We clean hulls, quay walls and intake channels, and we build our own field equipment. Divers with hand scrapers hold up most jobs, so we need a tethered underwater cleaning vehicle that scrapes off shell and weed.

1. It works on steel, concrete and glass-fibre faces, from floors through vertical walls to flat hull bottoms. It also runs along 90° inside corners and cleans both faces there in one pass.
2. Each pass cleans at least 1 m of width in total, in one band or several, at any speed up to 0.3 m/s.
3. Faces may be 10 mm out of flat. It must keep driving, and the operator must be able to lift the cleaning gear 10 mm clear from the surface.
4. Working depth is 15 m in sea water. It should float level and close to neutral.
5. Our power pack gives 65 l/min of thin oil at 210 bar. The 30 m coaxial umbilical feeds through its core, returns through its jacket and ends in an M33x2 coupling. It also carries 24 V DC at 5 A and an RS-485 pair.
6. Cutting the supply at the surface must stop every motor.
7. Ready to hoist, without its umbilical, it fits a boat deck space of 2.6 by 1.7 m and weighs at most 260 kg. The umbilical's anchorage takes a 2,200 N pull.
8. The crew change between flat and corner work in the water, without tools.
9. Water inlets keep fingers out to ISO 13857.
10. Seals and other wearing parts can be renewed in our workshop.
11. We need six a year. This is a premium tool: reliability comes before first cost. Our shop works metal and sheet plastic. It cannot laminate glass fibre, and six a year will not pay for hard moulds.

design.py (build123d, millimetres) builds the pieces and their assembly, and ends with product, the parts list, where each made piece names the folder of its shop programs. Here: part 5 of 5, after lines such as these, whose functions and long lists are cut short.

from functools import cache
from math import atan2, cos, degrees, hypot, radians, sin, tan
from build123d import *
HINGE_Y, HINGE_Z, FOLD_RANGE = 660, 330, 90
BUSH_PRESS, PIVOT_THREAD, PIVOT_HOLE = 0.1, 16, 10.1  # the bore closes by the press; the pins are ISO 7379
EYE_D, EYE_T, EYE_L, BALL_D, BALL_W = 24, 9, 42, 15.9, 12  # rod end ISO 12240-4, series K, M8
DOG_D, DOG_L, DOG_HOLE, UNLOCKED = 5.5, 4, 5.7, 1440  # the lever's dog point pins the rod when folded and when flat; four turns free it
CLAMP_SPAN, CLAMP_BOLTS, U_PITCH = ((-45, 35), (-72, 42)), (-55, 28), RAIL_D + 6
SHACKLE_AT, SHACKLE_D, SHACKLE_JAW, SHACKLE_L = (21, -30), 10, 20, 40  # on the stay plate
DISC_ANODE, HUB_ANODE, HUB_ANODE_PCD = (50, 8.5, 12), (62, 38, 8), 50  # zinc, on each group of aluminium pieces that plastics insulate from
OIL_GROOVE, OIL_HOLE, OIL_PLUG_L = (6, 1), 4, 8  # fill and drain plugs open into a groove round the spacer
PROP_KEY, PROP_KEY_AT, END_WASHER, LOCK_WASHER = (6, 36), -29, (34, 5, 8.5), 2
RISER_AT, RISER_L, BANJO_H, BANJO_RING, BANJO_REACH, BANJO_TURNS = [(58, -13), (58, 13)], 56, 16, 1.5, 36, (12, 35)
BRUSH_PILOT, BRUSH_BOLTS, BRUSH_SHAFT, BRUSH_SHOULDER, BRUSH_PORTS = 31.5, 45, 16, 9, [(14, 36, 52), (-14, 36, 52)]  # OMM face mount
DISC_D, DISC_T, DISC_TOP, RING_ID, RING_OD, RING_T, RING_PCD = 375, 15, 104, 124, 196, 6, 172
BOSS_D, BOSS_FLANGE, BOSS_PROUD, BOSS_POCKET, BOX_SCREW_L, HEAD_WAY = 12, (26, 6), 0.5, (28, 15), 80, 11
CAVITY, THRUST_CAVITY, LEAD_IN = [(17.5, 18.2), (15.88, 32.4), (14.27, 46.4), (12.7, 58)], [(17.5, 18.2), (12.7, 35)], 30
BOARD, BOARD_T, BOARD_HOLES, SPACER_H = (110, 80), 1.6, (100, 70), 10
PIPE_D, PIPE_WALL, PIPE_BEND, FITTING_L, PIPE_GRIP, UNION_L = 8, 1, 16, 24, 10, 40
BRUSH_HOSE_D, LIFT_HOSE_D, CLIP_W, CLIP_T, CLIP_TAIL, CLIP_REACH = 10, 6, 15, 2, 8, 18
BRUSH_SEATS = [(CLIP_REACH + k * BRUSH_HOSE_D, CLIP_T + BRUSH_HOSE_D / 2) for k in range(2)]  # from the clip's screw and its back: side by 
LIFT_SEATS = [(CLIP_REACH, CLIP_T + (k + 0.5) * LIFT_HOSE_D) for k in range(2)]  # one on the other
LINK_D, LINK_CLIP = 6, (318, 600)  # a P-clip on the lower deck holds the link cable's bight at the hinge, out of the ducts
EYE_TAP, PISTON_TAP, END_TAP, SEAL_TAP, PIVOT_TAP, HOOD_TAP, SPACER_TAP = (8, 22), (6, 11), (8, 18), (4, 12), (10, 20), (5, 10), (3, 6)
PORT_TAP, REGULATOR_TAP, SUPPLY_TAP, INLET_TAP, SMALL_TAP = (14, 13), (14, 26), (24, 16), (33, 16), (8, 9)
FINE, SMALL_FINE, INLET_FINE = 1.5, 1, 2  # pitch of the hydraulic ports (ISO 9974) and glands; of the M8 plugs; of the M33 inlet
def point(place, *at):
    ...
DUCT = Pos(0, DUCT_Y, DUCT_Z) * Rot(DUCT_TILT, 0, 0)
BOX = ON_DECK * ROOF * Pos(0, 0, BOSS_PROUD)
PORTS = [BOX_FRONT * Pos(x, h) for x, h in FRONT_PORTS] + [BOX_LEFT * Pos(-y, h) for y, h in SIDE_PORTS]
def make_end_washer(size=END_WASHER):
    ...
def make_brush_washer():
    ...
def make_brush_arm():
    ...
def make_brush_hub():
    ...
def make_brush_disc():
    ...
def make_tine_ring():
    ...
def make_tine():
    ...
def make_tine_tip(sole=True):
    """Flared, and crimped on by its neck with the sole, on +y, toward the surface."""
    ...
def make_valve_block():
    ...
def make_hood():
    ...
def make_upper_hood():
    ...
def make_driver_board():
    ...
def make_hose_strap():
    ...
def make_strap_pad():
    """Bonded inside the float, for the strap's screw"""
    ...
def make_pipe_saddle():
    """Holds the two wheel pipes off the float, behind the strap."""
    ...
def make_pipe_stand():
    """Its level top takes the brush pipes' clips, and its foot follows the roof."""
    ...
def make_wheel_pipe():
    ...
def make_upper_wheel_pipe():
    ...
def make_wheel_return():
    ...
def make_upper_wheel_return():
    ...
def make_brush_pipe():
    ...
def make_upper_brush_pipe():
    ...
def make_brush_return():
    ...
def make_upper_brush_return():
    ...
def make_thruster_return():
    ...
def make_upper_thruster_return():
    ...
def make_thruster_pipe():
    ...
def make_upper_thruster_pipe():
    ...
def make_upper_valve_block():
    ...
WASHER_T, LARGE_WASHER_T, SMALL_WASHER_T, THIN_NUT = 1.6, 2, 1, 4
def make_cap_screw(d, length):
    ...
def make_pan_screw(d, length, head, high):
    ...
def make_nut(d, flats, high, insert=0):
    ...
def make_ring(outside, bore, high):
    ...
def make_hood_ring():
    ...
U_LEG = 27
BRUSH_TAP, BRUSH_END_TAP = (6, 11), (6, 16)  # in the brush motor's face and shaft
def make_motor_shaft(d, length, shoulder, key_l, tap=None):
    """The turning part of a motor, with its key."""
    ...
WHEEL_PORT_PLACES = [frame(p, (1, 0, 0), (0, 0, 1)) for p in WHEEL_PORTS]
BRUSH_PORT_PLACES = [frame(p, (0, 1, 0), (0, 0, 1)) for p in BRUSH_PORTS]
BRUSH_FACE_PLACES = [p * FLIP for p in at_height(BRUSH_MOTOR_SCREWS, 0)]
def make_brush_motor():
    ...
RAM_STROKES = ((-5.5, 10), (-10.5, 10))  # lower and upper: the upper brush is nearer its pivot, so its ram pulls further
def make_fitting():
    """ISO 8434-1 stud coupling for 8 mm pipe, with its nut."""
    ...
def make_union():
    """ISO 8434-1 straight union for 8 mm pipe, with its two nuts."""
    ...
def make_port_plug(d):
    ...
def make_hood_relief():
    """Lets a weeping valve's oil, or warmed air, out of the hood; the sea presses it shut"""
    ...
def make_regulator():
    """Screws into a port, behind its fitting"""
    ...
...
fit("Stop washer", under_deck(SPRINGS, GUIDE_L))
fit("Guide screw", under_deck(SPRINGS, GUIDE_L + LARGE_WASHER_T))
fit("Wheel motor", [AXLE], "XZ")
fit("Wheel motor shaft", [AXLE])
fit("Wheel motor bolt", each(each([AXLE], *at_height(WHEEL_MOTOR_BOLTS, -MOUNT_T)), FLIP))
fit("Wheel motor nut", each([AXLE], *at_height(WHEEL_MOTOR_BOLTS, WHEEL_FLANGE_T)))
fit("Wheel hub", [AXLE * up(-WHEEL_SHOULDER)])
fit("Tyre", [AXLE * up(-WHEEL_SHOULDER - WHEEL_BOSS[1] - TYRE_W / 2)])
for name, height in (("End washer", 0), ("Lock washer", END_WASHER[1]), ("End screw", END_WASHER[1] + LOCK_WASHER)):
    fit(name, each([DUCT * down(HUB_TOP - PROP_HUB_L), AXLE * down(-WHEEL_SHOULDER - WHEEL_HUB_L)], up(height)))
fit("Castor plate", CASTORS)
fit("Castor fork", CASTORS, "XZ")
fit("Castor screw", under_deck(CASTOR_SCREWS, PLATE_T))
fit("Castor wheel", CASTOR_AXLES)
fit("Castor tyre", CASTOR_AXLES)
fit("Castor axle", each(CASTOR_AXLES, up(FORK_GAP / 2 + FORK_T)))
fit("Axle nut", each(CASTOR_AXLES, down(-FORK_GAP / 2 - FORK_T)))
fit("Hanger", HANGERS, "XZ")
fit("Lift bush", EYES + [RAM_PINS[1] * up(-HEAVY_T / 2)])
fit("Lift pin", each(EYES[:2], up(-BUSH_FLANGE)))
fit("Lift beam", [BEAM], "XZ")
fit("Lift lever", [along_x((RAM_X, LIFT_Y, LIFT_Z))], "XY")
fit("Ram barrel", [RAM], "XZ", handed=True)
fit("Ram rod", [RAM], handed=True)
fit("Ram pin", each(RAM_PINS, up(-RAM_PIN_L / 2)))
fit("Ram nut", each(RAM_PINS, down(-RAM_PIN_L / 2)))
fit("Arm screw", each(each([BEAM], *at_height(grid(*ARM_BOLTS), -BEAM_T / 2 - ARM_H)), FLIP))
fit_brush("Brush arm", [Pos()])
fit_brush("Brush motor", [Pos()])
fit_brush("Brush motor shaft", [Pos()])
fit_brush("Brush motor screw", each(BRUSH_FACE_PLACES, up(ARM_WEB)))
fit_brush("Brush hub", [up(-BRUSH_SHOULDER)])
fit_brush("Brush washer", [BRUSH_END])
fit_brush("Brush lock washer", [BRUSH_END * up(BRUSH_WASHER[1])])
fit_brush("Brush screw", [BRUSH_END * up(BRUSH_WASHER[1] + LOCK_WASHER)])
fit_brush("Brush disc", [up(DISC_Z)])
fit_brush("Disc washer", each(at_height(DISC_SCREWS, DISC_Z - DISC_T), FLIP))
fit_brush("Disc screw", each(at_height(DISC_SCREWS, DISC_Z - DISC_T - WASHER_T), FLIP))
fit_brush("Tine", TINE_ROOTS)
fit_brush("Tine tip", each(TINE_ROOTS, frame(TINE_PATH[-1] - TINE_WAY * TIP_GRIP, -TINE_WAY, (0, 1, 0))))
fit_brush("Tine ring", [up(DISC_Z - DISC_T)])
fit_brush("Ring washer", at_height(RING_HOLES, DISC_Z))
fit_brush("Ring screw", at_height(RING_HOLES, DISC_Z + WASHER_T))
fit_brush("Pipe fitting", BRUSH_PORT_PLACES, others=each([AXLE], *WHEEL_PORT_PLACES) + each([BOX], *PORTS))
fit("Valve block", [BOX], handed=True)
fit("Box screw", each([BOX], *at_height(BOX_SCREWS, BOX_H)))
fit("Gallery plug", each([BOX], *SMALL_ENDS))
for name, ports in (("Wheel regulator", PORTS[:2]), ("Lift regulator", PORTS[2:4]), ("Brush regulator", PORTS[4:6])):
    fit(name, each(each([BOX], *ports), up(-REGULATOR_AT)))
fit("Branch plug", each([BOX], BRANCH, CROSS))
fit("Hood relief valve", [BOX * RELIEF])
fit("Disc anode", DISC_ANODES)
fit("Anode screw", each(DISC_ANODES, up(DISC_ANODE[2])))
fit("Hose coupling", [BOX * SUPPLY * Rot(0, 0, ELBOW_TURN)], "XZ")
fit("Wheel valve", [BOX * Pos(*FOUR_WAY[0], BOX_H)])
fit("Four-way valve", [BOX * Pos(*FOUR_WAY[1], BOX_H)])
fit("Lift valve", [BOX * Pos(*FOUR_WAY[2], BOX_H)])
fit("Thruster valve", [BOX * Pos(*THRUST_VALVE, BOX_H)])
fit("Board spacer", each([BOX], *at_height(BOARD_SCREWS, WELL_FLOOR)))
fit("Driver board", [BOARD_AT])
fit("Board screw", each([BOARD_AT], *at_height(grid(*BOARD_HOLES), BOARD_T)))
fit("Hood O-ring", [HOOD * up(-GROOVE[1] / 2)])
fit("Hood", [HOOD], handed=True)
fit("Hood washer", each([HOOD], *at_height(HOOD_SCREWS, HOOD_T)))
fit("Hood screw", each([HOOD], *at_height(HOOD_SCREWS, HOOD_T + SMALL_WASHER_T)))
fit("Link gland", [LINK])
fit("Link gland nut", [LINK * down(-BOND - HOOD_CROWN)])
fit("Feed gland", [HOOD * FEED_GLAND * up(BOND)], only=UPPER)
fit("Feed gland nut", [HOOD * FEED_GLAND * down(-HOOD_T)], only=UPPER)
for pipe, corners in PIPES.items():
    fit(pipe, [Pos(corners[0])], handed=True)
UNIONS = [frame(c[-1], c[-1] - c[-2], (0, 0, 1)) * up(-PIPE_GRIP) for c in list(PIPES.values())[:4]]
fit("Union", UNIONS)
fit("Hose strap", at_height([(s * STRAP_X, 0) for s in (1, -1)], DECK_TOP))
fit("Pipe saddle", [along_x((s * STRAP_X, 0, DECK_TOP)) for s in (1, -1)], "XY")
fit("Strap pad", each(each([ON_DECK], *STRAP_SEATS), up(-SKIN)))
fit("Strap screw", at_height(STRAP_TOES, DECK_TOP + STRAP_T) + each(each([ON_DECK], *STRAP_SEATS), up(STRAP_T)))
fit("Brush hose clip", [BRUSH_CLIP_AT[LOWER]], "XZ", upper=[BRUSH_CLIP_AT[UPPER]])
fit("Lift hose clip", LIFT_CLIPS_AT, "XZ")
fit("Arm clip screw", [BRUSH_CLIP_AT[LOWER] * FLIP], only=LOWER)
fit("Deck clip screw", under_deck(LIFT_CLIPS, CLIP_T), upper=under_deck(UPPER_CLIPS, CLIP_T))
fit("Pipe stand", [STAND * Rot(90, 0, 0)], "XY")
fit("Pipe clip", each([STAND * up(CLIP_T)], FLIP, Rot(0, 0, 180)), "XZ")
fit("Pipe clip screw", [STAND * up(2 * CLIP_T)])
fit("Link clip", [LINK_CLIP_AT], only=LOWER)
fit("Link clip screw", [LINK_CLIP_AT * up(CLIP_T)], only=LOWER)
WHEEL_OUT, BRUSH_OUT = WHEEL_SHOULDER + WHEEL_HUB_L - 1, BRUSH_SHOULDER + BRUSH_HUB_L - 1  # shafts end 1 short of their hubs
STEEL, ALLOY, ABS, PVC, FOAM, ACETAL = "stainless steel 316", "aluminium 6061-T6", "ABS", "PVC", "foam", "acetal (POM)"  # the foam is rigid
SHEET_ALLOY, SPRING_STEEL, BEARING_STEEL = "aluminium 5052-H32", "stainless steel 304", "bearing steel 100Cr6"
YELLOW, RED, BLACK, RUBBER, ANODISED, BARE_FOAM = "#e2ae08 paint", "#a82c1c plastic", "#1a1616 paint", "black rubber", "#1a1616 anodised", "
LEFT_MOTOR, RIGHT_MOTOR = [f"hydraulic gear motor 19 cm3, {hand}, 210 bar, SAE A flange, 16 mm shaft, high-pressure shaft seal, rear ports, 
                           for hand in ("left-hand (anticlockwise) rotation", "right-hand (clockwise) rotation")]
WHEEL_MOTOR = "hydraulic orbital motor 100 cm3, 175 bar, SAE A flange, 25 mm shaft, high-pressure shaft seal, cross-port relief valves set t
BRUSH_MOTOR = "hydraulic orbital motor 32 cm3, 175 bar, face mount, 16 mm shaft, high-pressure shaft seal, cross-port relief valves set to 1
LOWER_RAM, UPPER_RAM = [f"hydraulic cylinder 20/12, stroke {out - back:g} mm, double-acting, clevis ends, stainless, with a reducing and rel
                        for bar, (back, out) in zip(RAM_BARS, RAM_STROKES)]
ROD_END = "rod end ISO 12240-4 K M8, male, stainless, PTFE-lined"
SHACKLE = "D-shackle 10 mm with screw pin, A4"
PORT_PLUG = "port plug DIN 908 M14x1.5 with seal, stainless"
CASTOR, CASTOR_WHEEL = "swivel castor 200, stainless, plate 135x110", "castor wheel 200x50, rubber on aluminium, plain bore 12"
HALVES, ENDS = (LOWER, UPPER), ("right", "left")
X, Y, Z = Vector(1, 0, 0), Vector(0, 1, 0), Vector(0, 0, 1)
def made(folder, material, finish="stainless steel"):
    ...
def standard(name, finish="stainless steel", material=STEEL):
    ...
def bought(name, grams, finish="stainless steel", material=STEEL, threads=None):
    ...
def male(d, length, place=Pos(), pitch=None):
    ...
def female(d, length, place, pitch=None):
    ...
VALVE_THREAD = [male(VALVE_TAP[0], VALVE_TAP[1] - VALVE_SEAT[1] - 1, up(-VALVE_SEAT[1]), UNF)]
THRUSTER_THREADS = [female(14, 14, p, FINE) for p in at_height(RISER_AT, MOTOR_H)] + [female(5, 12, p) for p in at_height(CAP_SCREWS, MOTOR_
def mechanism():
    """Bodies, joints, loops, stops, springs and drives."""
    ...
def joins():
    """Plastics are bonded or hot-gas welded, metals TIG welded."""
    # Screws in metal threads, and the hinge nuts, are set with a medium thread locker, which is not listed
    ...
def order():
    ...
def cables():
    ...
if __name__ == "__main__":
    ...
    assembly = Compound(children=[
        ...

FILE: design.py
        *[place * make_cap_screw(8, 35) for place in AT["Arm screw"]],  # Arm screw
        *[place * make_brush_arm() for place in AT["Brush arm"]],  # Brush arm
        *[place * make_brush_motor() for place in AT["Brush motor"]],  # Brush motor

        *[place * make_motor_shaft(BRUSH_SHAFT, BRUSH_OUT, BRUSH_SHOULDER, 25, BRUSH_END_TAP) for place in AT["Brush motor shaft"]],  # Brush motor shaft
        *[place * make_cap_screw(6, 16) for place in AT["Brush motor screw"]],  # Brush motor screw
        *[place * make_brush_hub() for place in AT["Brush hub"]],  # Brush hub
        *[place * make_brush_washer() for place in AT["Brush washer"]],  # Brush washer
        *[place * make_ring(10.8, 6.5, LOCK_WASHER) for place in AT["Brush lock washer"]],  # Brush lock washer
        *[place * make_cap_screw(6, 16) for place in AT["Brush screw"]],  # Brush screw
        *[place * make_end_washer() for place in AT["End washer"]],  # End washer
        *[place * make_ring(13.5, 8.7, LOCK_WASHER) for place in AT["Lock washer"]],  # Lock washer
        *[place * make_cap_screw(8, 20) for place in AT["End screw"]],  # End screw
        *[place * make_brush_disc() for place in AT["Brush disc"]],  # Brush disc
        *[place * make_ring(16, 8.4, WASHER_T) for place in AT["Disc washer"]],  # Disc washer
        *[place * make_cap_screw(8, 25) for place in AT["Disc screw"]],  # Disc screw
        *[place * make_tine() for place in AT["Tine"]],  # Tine
        *[place * make_tine_tip() for place in AT["Tine tip"]],  # Tine tip
        *[place * make_tine_ring() for place in AT["Tine ring"]],  # Tine ring
        *[place * make_ring(18, 6.4, WASHER_T) for place in AT["Ring washer"]],  # Ring washer
        *[place * make_pan_screw(6, 25, 12, 4.6) for place in AT["Ring screw"]],  # Ring screw
        *[place * make_fitting() for place in AT["Pipe fitting"]],  # Pipe fitting
        *[place * make_valve_block() for place in AT["Valve block"]],  # Valve block
        *[place * make_upper_valve_block() for place in AT["Upper valve block"]],  # Upper valve block
        *[place * make_cap_screw(6, BOX_SCREW_L) for place in AT["Box screw"]],  # Box screw
        *[place * make_port_plug(8) for place in AT["Gallery plug"]],  # Gallery plug
        *[place * make_port_plug(14) for place in AT["Branch plug"]],  # Branch plug
        *[place * make_hood_relief() for place in AT["Hood relief valve"]],  # Hood relief valve
        *[place * make_ring(*DISC_ANODE) for place in AT["Disc anode"]],  # Disc anode
        *[place * make_cap_screw(8, 25) for place in AT["Anode screw"]],  # Anode screw
        *[place * make_regulator() for place in AT["Wheel regulator"]],  # Wheel regulator
        *[place * make_regulator() for place in AT["Lift regulator"]],  # Lift regulator
        *[place * make_regulator() for place in AT["Brush regulator"]],  # Brush regulator
        *[place * make_coupling() for place in AT["Hose coupling"]],  # Hose coupling
        *[place * make_valve(2, tuple(CAVITY)) for place in AT["Wheel valve"]],  # Wheel valve
        *[place * make_valve(2, tuple(CAVITY)) for place in AT["Four-way valve"]],  # Four-way valve
        *[place * make_valve(2, tuple(CAVITY)) for place in AT["Lift valve"]],  # Lift valve
        *[place * make_valve(1, tuple(THRUST_CAVITY)) for place in AT["Thruster valve"]],  # Thruster valve
        *[place * make_spacer() for place in AT["Board spacer"]],  # Board spacer
        *[place * make_driver_board() for place in AT["Driver board"]],  # Driver board
        *[place * make_pan_screw(3, 6, 5.6, 2.4) for place in AT["Board screw"]],  # Board screw
        *[place * make_hood_ring() for place in AT["Hood O-ring"]],  # Hood O-ring
        *[place * make_hood() for place in AT["Hood"]],  # Hood
        *[place * make_upper_hood() for place in AT["Upper hood"]],  # Upper hood
        *[place * make_ring(10, 5.3, SMALL_WASHER_T) for place in AT["Hood washer"]],  # Hood washer
        *[place * make_cap_screw(5, 16) for place in AT["Hood screw"]],  # Hood screw
        *[place * make_gland(12) for place in AT["Link gland"]],  # Link gland
        *[place * make_nut(12, 17, 5) for place in AT["Link gland nut"]],  # Link gland nut
        *[place * make_gland(25) for place in AT["Feed gland"]],  # Feed gland
        *[place * make_nut(25, 32, 6) for place in AT["Feed gland nut"]],  # Feed gland nut
        *[place * make_wheel_pipe() for place in AT["Wheel pipe"]],  # Wheel pipe
        *[place * make_upper_wheel_pipe() for place in AT["Upper wheel pipe"]],  # Upper wheel pipe
        *[place * make_wheel_return() for place in AT["Wheel return"]],  # Wheel return
        *[place * make_upper_wheel_return() for place in AT["Upper wheel return"]],  # Upper wheel return
        *[place * make_brush_pipe() for place in AT["Brush pipe"]],  # Brush pipe
        *[place * make_upper_brush_pipe() for place in AT["Upper brush pipe"]],  # Upper brush pipe
        *[place * make_brush_return() for place in AT["Brush return"]],  # Brush return
        *[place * make_upper_brush_return() for place in AT["Upper brush return"]],  # Upper brush return
        *[place * make_thruster_return() for place in AT["Thruster return"]],  # Thruster return
        *[place * make_upper_thruster_return() for place in AT["Upper thruster return"]],  # Upper thruster return
        *[place * make_thruster_pipe() for place in AT["Thruster pipe"]],  # Thruster pipe
        *[place * make_upper_thruster_pipe() for place in AT["Upper thruster pipe"]],  # Upper thruster pipe
        *[place * make_union() for place in AT["Union"]],  # Union
        *[place * make_hose_strap() for place in AT["Hose strap"]],  # Hose strap
        *[place * make_pipe_saddle() for place in AT["Pipe saddle"]],  # Pipe saddle
        *[place * make_strap_pad() for place in AT["Strap pad"]],  # Strap pad
        *[place * make_pan_screw(4.8, 16, 9.1, 3.9) for place in AT["Strap screw"]],  # Strap screw
        *[place * make_hose_clip(BRUSH_HOSE_D, tuple(BRUSH_SEATS)) for place in AT["Brush hose clip"]],  # Brush hose clip
        *[place * make_hose_clip(LIFT_HOSE_D, tuple(LIFT_SEATS)) for place in AT["Lift hose clip"]],  # Lift hose clip
        *[place * make_cap_screw(5, 12) for place in AT["Arm clip screw"]],  # Arm clip screw
        *[place * make_pan_screw(4.8, 16, 9.1, 3.9) for place in AT["Deck clip screw"]],  # Deck clip screw
        *[place * make_pipe_stand() for place in AT["Pipe stand"]],  # Pipe stand
        *[place * make_p_clip(PIPE_D) for place in AT["Pipe clip"]],  # Pipe clip
        *[place * make_pan_screw(4.8, 16, 9.1, 3.9) for place in AT["Pipe clip screw"]],  # Pipe clip screw
        *[place * make_p_clip(LINK_D) for place in AT["Link clip"]],  # Link clip
        *[place * make_pan_screw(4.8, 16, 9.1, 3.9) for place in AT["Link clip screw"]],  # Link clip screw
    ])

    product = {
        "name": "Folding underwater cleaning vehicle",
        "yearly": 6,
        "pieces": {
            "Deck": made("deck", ABS, YELLOW),
            "Upper deck": made("upper_deck", ABS, YELLOW),
            "Top float": made("top_float", ABS, YELLOW),
            "Upper top float": made("upper_top_float", ABS, YELLOW),
            "Float core": made("float_core", FOAM, BARE_FOAM),
            "Upper float core": made("upper_float_core", FOAM, BARE_FOAM),
            "Box core": made("box_core", FOAM, BARE_FOAM),
            "Upper box core": made("upper_box_core", FOAM, BARE_FOAM),
            "Duct core": made("duct_core", FOAM, BARE_FOAM),
            "Long float": made("long_float", FOAM, YELLOW),
            "Upper long float": made("upper_long_float", FOAM, YELLOW),
            "End float": made("end_float", FOAM, YELLOW),
            "Rear float": made("rear_float", FOAM, YELLOW),
            "Arch float": made("arch_float", FOAM, YELLOW),
            "Box boss": made("box_boss", STEEL),
            "Deck insert": made("deck_insert", STEEL, YELLOW),
            "Deck sleeve": made("deck_sleeve", STEEL, YELLOW),
            "Tow plate": made("tow_plate", STEEL),
            "Bracket washer": standard("ISO7089 M8"),
            "Bracket screw": standard("ISO4762 M8x25"),
            "Inner leaf": made("inner_leaf", STEEL),
            "Outer leaf": made("outer_leaf", STEEL),
            "Leaf bolt": standard("ISO4017 M8x40"),
            "Leaf washer": bought("large washer ISO 7093 M8, A4", 6.3),
            "Leaf nut": standard("ISO7040 M8"),
            "Hinge bush": made("bush", ACETAL, "white plastic"),
            "Hinge pin": bought("shoulder screw ISO 7379 12x12 M10, A4", 37, threads=[male(10, PIVOT_THREAD)]),
            "Hinge nut": standard("ISO4032 M10"),
            "Rail": made("rail", STEEL),
            "Post": made("post", STEEL),
            "Tube plug": made("tube_plug", STEEL),
            "Rail washer": bought("large washer ISO 7093 M8, A4", 6.3),
            "Rail screw": standard("ISO4762 M8x40"),
            "Stay plate": made("stay_plate", STEEL),
            "Lifting lug": made("lifting_lug", STEEL),
            "Shackle": bought(SHACKLE, 95, threads=[female(SHACKLE_D, SHACKLE_D, up(-SHACKLE_JAW / 2))]),
            "Shackle pin": bought(SHACKLE, 33, threads=[male(SHACKLE_D, SHACKLE_D, up(-SHACKLE_JAW / 2))]),
            "U-bolt": bought("U-bolt pipe clamp M6 for 19 mm tube, A4", 20, threads=[male(6, U_LEG - 10, Pos(s * U_PITCH / 2, 0, U_LEG)) for s in (1, -1)]),
            "U-bolt nut": standard("ISO7040 M6"),
            "Anode": bought("zinc strap anode 300x50x8", 850, "zinc", "zinc"),
            "Tether splitter": made("tether_splitter", ALLOY, ANODISED),
            "Splitter plate": made("splitter_plate", ALLOY, YELLOW),
            "Splitter screw": standard("ISO4762 M8x20"),
            "Splitter plug": bought(PORT_PLUG, 20, threads=[male(14, 11, pitch=FINE)]),
            "Splitter elbow": bought("coaxial hose coupling M24x1.5 with 90 degree swivel elbow, 210 bar, stainless", 380, threads=[male(24, 14, pitch=FINE)]),
            "Tether coupling": bought("coaxial tether coupling M33x2 with swivel elbow and 24 V supply socket, 210 bar, stainless", 720,
                                      threads=[male(33, 14, pitch=INLET_FINE), female(*PORT_TAP, TETHER_SOCKET, FINE)]),
            "Supply plug": bought("keyed subsea power plug, 4 poles, 24 V 5 A, M14x1.5", 45, "black plastic", "brass", [male(14, 11, pitch=FINE)]),
            "Stay screw": standard("ISO4762 M8x25"),
            "Stay eye": bought(ROD_END, 30, threads=[male(8, 25, up(EYE_L))]),
            "Stay ball": bought(ROD_END, 10),
            "Eye nut": standard("ISO4035 M8"),
            "Stay rod": made("stay_rod", STEEL),
            "Stay piston": made("stay_piston", "phosphor bronze", "bronze"),
            "Piston screw": standard("ISO4762 M6x25"),
            "Stay collar": made("stay_collar", STEEL),
            "Key pin": standard("ISO2338 3x10"),
            "Stay tube": made("stay_tube", STEEL),
            "Clamp lever": bought("clamp lever screw M8x14 with a chamfered dog point, stainless", 85, threads=[male(8, 14, up(14))]),
            "Duct": made("duct", PVC, YELLOW),
            "Trunnion": made("trunnion", STEEL),
            "Trunnion screw": standard("ISO4762 M8x35"),
            "Duct bead": bought("marine polyurethane adhesive sealant, one bead", 25, YELLOW, "TPU"),
            "Inlet guard": made("inlet_guard", STEEL),
            "Guard rib": made("guard_rib", STEEL),
            "Side rib": made("side_rib", STEEL),
            "Guard screw": standard("TAPPING 4.2x19"),
            "Outlet guard": made("outlet_guard", STEEL),
            "Outlet screw": standard("TAPPING 4.2x19"),
            "Vane": made("vane", PVC, YELLOW),
            "Pod": made("pod", PVC, YELLOW),
            "Pod cap": made("pod_cap", "PA12", YELLOW),
            "Cap screw": standard("ISO4762 M5x12"),
            "Cartridge": made("cartridge", ALLOY, ANODISED),
            "Cartridge screw": standard("ISO4762 M6x50"),
            "Cartridge washer": standard("ISO7089 M6"),
            "Cartridge nut": standard("ISO7040 M6"),
            "Thruster motor": bought(LEFT_MOTOR, 3550, BLACK, "aluminium", THRUSTER_THREADS),
            "Upper thruster motor": bought(RIGHT_MOTOR, 3550, BLACK, "aluminium", THRUSTER_THREADS),
            "Thruster motor shaft": bought(LEFT_MOTOR, 135),
            "Upper thruster motor shaft": bought(RIGHT_MOTOR, 135),
            "Thruster motor screw": standard("ISO4762 M10x25"),
            "Motor O-ring": standard("ORING 84x2", RUBBER, "rubber NBR"),
            "Plate O-ring": standard("ORING 42x2", RUBBER, "rubber NBR"),
            "Bearing inner ring": standard("BEARING 6004", BEARING_STEEL, BEARING_STEEL),
            "Bearing outer ring": standard("BEARING 6004", BEARING_STEEL, BEARING_STEEL),
            "Sleeve": made("sleeve", STEEL),
            "Seal sleeve": made("seal_sleeve", STEEL, "chrome"),
            "Sleeve O-ring": standard("ORING 20x1.5", RUBBER, "rubber NBR"),
            "Bearing spacer": made("bearing_spacer", ALLOY, "aluminium"),
            "Propeller shaft": made("propeller_shaft", STEEL),
            "Seal plate": made("seal_plate", ALLOY, ANODISED),
            "Lip seal": bought("pressure shaft seal 25x35x7 NBR, 5 bar, stainless spring", 6, RUBBER, "rubber NBR"),
            "V-ring": bought("V-ring seal V-25A, NBR", 2, RUBBER, "rubber NBR"),
            "Oil plug": bought("taper plug DIN 906 M8x1, A4", 2.5, threads=[male(8, OIL_PLUG_L, pitch=SMALL_FINE)]),
            "Seal plate screw": standard("ISO4762 M4x25"),
            "Propeller key": bought("parallel key DIN 6885 A 6x6x36, A4", 10),
            "Propeller": made("propeller", "aluminium A356", "#8a7420 paint"),
            "Upper propeller": made("upper_propeller", "aluminium A356", "#8a7420 paint"),
            "Hub anode": bought("zinc ring anode 62x38x8 for propeller hubs", 105, "zinc", "zinc"),
            "Hub anode screw": standard("ISO4762 M5x16"),
            "Riser": bought("port extension M14x1.5 x 56, stainless", 86, threads=[male(14, 11, pitch=FINE), female(14, 14, up(RISER_L), FINE)]),
            "Thruster regulator": bought("in-line flow regulator M14x1.5 male and female, pressure-compensated, 210 bar, 20 l/min, stainless", 95,
                                         threads=[male(14, 11, pitch=FINE), female(14, 14, up(RISER_L), FINE)]),
            "Banjo": bought("banjo coupling M14 for 8 mm pipe, stainless", 50),
            "Banjo ring": bought("sealing ring DIN 7603 A 14x18x1.5", 1.3, "copper", "copper"),
            "Banjo bolt": bought("banjo bolt DIN 7643 M14x1.5, stainless", 35, threads=[male(14, 14, up(14 - BANJO_BOLT_L), FINE)]),
            "Wheel mount": made("wheel_mount", SHEET_ALLOY, BLACK),
            "Swing bar": made("swing_bar", ALLOY, BLACK),
            "Swing screw": standard("ISO4762 M8x25"),
            "Swing pin": bought("shoulder screw ISO 7379 12x12 M10, A4", 37, threads=[male(10, PIVOT_THREAD)]),
            "Spring guide": made("spring_guide", ACETAL, "black plastic"),
            "Guide tube": made("guide_tube", STEEL),
            "Wheel spring": made("wheel_spring", SPRING_STEEL),
            "Stop washer": bought("large washer ISO 7093 M8, A4", 6.3),
            "Guide screw": standard("ISO4762 M8x110"),
            "Wheel motor": bought(WHEEL_MOTOR, 5300, BLACK, "cast iron", [female(14, 14, p, FINE) for p in WHEEL_PORT_PLACES]),
            "Wheel motor shaft": bought(WHEEL_MOTOR, 480, threads=[female(*END_TAP, down(-WHEEL_OUT))]),
            "Wheel motor bolt": standard("ISO4017 M12x45"),
            "Wheel motor nut": standard("ISO7040 M12"),
            "Wheel hub": made("wheel_hub", ALLOY, YELLOW),
            "Tyre": bought("solid rubber tyre 210x55, block tread, bore 120", 1400, RUBBER, "rubber NR"),
            "Castor plate": bought(CASTOR, 900),
            "Castor fork": bought(CASTOR, 950),
            "Castor screw": standard("ISO4762 M8x25"),
            "Castor wheel": bought(CASTOR_WHEEL, 400, "aluminium", "aluminium"),
            "Castor tyre": bought(CASTOR_WHEEL, 1300, RUBBER, "rubber NR"),
            "Castor axle": bought("hexagon bolt ISO 4014 M12x90, A4", 95, threads=[male(12, 30, up(-60))]),
            "Axle nut": standard("ISO7040 M12"),
            "Hanger": made("hanger", STEEL),
            "Lift bush": made("bush", ACETAL, "white plastic"),
            "Lift pin": bought("shoulder screw ISO 7379 12x12 M10, A4", 37, threads=[male(10, PIVOT_THREAD)]),
            "Lift beam": made("lift_beam", ALLOY, BLACK),
            "Lift lever": made("lift_lever", ALLOY, BLACK),
            "Ram barrel": bought(LOWER_RAM, 750),
            "Ram rod": bought(LOWER_RAM, 230),
            "Upper ram barrel": bought(UPPER_RAM, 750),
            "Upper ram rod": bought(UPPER_RAM, 230),
            "Ram pin": bought("shoulder screw ISO 7379 12x25 M10, A4", 48, threads=[male(10, PIVOT_THREAD)]),
            "Ram nut": standard("ISO7040 M10"),
            "Arm screw": standard("ISO4762 M8x35"),
            "Brush arm": made("brush_arm", ALLOY, BLACK),
            "Brush motor": bought(BRUSH_MOTOR, 2330, BLACK, "cast iron", [female(14, 14, p, FINE) for p in BRUSH_PORT_PLACES] + [female(*BRUSH_TAP, p) for p in BRUSH_FACE_PLACES]),
            "Brush motor shaft": bought(BRUSH_MOTOR, 170, threads=[female(*BRUSH_END_TAP, down(-BRUSH_OUT))]),
            "Brush motor screw": standard("ISO4762 M6x16"),
            "Brush hub": made("brush_hub", STEEL),
            "Brush washer": made("brush_washer", STEEL),
            "Brush lock washer": bought("wedge-locking lock washer DIN 25201 M6, A4", 0.8),
            "Brush screw": standard("ISO4762 M6x16"),
            "End washer": made("end_washer", STEEL),
            "Lock washer": bought("wedge-locking lock washer DIN 25201 M8, A4", 1.3),
            "End screw": standard("ISO4762 M8x20"),
            "Brush disc": made("brush_disc", "HDPE", "#1c1412 plastic"),
            "Disc washer": standard("ISO7089 M8"),
            "Disc screw": standard("ISO4762 M8x25"),
            "Tine": made("tine", "stainless spring steel 301", "blackened steel"),
            "Tine tip": made("tine_tip", STEEL),
            "Tine ring": made("tine_ring", STEEL),
            "Ring washer": bought("large washer ISO 7093 M6, A4, blackened", 2.8, "blackened steel"),
            "Ring screw": standard("ISO7045 M6x25", "blackened steel"),
            "Pipe fitting": bought("stud coupling ISO 8434-1 8L M14x1.5, stainless", 45, threads=[male(14, 11, pitch=FINE)]),
            "Valve block": made("valve_block", ALLOY, ANODISED),
            "Upper valve block": made("upper_valve_block", ALLOY, ANODISED),
            "Box screw": standard("ISO4762 M6x80"),
            "Gallery plug": bought("port plug DIN 908 M8x1 with seal, stainless", 6, threads=[male(8, 8, pitch=SMALL_FINE)]),
            "Branch plug": bought(PORT_PLUG, 20, threads=[male(14, 11, pitch=FINE)]),
            "Hood relief valve": bought("enclosure pressure relief valve M14x1.5, opens outward at 0.3 bar, stainless", 30, threads=[male(14, 11, pitch=FINE)]),
            "Disc anode": bought("zinc disc anode 50x12", 160, "zinc", "zinc"),
            "Anode screw": standard("ISO4762 M8x25"),
            "Wheel regulator": bought("screw-in flow regulator M14x1.5, pressure-compensated, free return, 210 bar, 3 l/min", 25, threads=[male(14, 11, pitch=FINE)]),
            "Lift regulator": bought("screw-in flow regulator M14x1.5, pressure-compensated, free return, 210 bar, 0.5 l/min", 25, threads=[male(14, 11, pitch=FINE)]),
            "Brush regulator": bought("screw-in flow regulator M14x1.5, pressure-compensated, free return, 210 bar, 5 l/min", 25, threads=[male(14, 11, pitch=FINE)]),
            "Hose coupling": bought("coaxial hose coupling M24x1.5 with swivel elbow, 210 bar, stainless", 650, threads=[male(24, 14, pitch=FINE)]),
            "Wheel valve": bought("proportional solenoid cartridge valve 4/3 closed centre, 0 to 4 l/min, cavity C8-4, 210 bar, coils 24 V 8 W", 480, threads=VALVE_THREAD),
            "Four-way valve": bought("solenoid cartridge valve 4/3 closed centre, cavity C8-4, 210 bar, coils 24 V 8 W", 480, threads=VALVE_THREAD),
            "Lift valve": bought("solenoid cartridge valve 4/3, both ports open to tank in the centre, cavity C8-4, 210 bar, coils 24 V 8 W", 480, threads=VALVE_THREAD),
            # The block feeds the thruster's valve at its nose, so it must be tight that way too
            "Thruster valve": bought("solenoid cartridge valve 2/2 normally shut, double-lock poppet (tight both ways), 30 l/min, cavity C8-2, 210 bar, coil 24 V 8 W", 260, threads=VALVE_THREAD),
            "Board spacer": bought("hexagon spacer M3x10 male-female", 2, "brass", "brass", [male(3, 5), female(3, 7, up(SPACER_H))]),
            "Driver board": made("driver_board", "FR4", "green plastic"),
            "Board screw": standard("ISO7045 M3x6"),
            "Hood O-ring": bought("O-ring 290x3 NBR 70", 8, RUBBER, "rubber NBR"),
            "Hood": made("hood", ABS, RED),
            "Upper hood": made("upper_hood", ABS, RED),
            "Hood washer": standard("ISO7089 M5"),
            "Hood screw": standard("ISO4762 M5x16"),
            "Link gland": bought("cable gland M12x1.5, long thread, with sealing ring, IP68 to 5 bar", 12, "black plastic", "PA6", [male(12, GLAND_THREAD, pitch=FINE)]),
            "Link gland nut": bought("gland lock nut M12x1.5", 2, "black plastic", "PA6", [female(12, 5, up(5), FINE)]),
            "Feed gland": bought("cable gland M25x1.5, long thread, with sealing ring, IP68 to 5 bar", 30, "black plastic", "PA6", [male(25, GLAND_THREAD, pitch=FINE)]),
            "Feed gland nut": bought("gland lock nut M25x1.5", 5, "black plastic", "PA6", [female(25, 6, up(6), FINE)]),
            "Wheel pipe": made("wheel_pipe", STEEL),
            "Upper wheel pipe": made("upper_wheel_pipe", STEEL),
            "Wheel return": made("wheel_return", STEEL),
            "Upper wheel return": made("upper_wheel_return", STEEL),
            "Brush pipe": made("brush_pipe", STEEL),
            "Upper brush pipe": made("upper_brush_pipe", STEEL),
            "Brush return": made("brush_return", STEEL),
            "Upper brush return": made("upper_brush_return", STEEL),
            "Thruster return": made("thruster_return", STEEL),
            "Upper thruster return": made("upper_thruster_return", STEEL),
            "Thruster pipe": made("thruster_pipe", STEEL),
            "Upper thruster pipe": made("upper_thruster_pipe", STEEL),
            "Union": bought("straight union ISO 8434-1 8L, stainless", 50),
            "Hose strap": made("hose_strap", STEEL),
            "Pipe saddle": made("pipe_saddle", ABS, YELLOW),
            "Strap pad": made("strap_pad", ABS, "black plastic"),
            "Strap screw": standard("TAPPING 4.8x16"),
            "Brush hose clip": bought("twin P-clip for two hoses of 10 mm, 15 wide, A4, lined with NBR", 12),
            "Lift hose clip": bought("twin P-clip for two hoses of 6 mm, 15 wide, A4, lined with NBR", 9),
            "Arm clip screw": standard("ISO4762 M5x12"),
            "Deck clip screw": standard("TAPPING 4.8x16"),
            "Pipe stand": made("pipe_stand", ABS, YELLOW),
            "Pipe clip": bought("P-clip for a pipe of 8 mm, 15 wide, A4, lined with NBR", 7),
            "Pipe clip screw": standard("TAPPING 4.8x16"),
            "Link clip": bought("P-clip for a cable of 6 mm, 15 wide, A4, lined with NBR", 6),
            "Link clip screw": standard("TAPPING 4.8x16"),
        },
        **mechanism(),
        "joins": joins(),
        "tools": [{"on": disc, "at": point(place_of(disc), 0, 0, -DISC_TOP), "payload_kg": 16} for h in HALVES for disc in on(h, "Brush disc")],
        # It floats about neutrally, and its thrusters hold it to the surface. It is folded and unfolded only afloat, where the halves weigh next to nothing; it is pinned flat to be hoisted and landed
        "balances": True,

        "rolls": {"along": X, "wheels": [["lower drive", "Tyre-1"], ["lower right roller", "Castor tyre-1"], ["lower left roller", "Castor tyre-2"]], "driven_by": "lower drive"},
        # Oil: ISO VG 15, up to 57 l/min at 210 bar from the surface pack, which has the filter, the relief valve and a dump valve; down the core of 30 m of coaxial tether
        #   and back in its jacket, split to both valve blocks. At full flow core (22 bar), jacket (13) and hoses (3) leave 172 bar across them; with no flow they see 210 bar,
        #   so wheel motor, brush motor and ram have their own pressure valves. Each tether and hose is drawn as one cable
        # 24 V, 3 A and an RS-485 pair from the surface: tether, its coupling, supply plug, black feed cable to J1 of the upper board, link cable from its J2 to the lower board.
        #   The boards are alike, so the lower one's J2 is spare. Each has a fuse, and a pilot light for service with the hood off.
        # 5 V, 30 mA: U1 on each board, for the controller U2 and the line driver U3. Q1 to Q7 switch the coils, 0.33 A each:
        #   J3, thruster valve, thruster pipes, regulator, gear motor;   J4, proportional wheel valve, pulsed by U2's timer, regulators, pipes and hoses, orbital motor, both ways;
        #   J5, lift valve, regulators, hoses, ram: lifted, pressed on, or floating;   J6, brush valve, regulators, pipes and hoses, orbital motor, both ways.
        # The stop button at the surface cuts the 24 V and opens the dump valve: every valve springs to its centre and shuts off the supply. There are no encoders.
        # Zinc: the strap serves rail and splitter; a disc each valve block (and by the pipes motor and cartridge), wheel mount and lift beam; a ring each propeller.
        "cables": cables(),
        "order": order(),
        "show": [
            {"move": {"lower thruster": -720, "upper thruster": 720, "lower lift": RAM_STROKES[0][0], "upper lift": RAM_STROKES[1][0]}, "seconds": 1},
            {"move": {"lower thruster": -1440, "upper thruster": 1440, "lower lift": 0, "upper lift": 0, "lower brush spin": 360, "upper brush spin": -360}, "seconds": 0.8, "steady": True},
            {"move": {"lower thruster": -3240, "upper thruster": 3240, "lower brush spin": 1440, "upper brush spin": -1440, "lower drive": -360, "upper drive": 360,
                      "upper right roller": -378, "upper left roller": -378, "right lock": UNLOCKED, "left lock": UNLOCKED}, "seconds": 2.2, "steady": True},
            {"move": {"fold": FOLD_RANGE}, "seconds": 1.6},
            {"move": {"lower thruster": -4320, "upper thruster": 4320, "lower brush spin": 2160, "upper brush spin": -2160, "lower drive": -100, "upper drive": 100,
                      "upper right roller": -105, "upper left roller": -105, "right lock": 0, "left lock": 0}, "seconds": 1.6, "steady": True},
        ],
        "spec": {"grams": 230000, "volts": 24, "watts": 70, "ip": 68, "loads": [
            {"on": "Propeller-1", "newtons": 1400, "way": -Plane(DUCT).z_dir}, {"on": "Brush disc-1", "newtons": 160, "way": Z},
            {"on": "Lifting lug-1", "newtons": 1100, "way": Z}, {"on": "Tow plate-1", "newtons": 2200, "way": Z},
            {"joint": "lower thruster", "newton_metres": 54}, {"joint": "lower drive", "newton_metres": 230}, {"joint": "lower brush spin", "newton_metres": 57}], "flows": [
            {"of": "hydraulic oil", "bar": 210, "in": point(BOX * PORTS[port], 0, 0, -62), "out": point(union, 0, 0, UNION_L - 4), "bore": 5} for port, union in zip((0, 1, 4), UNIONS)]},
    }
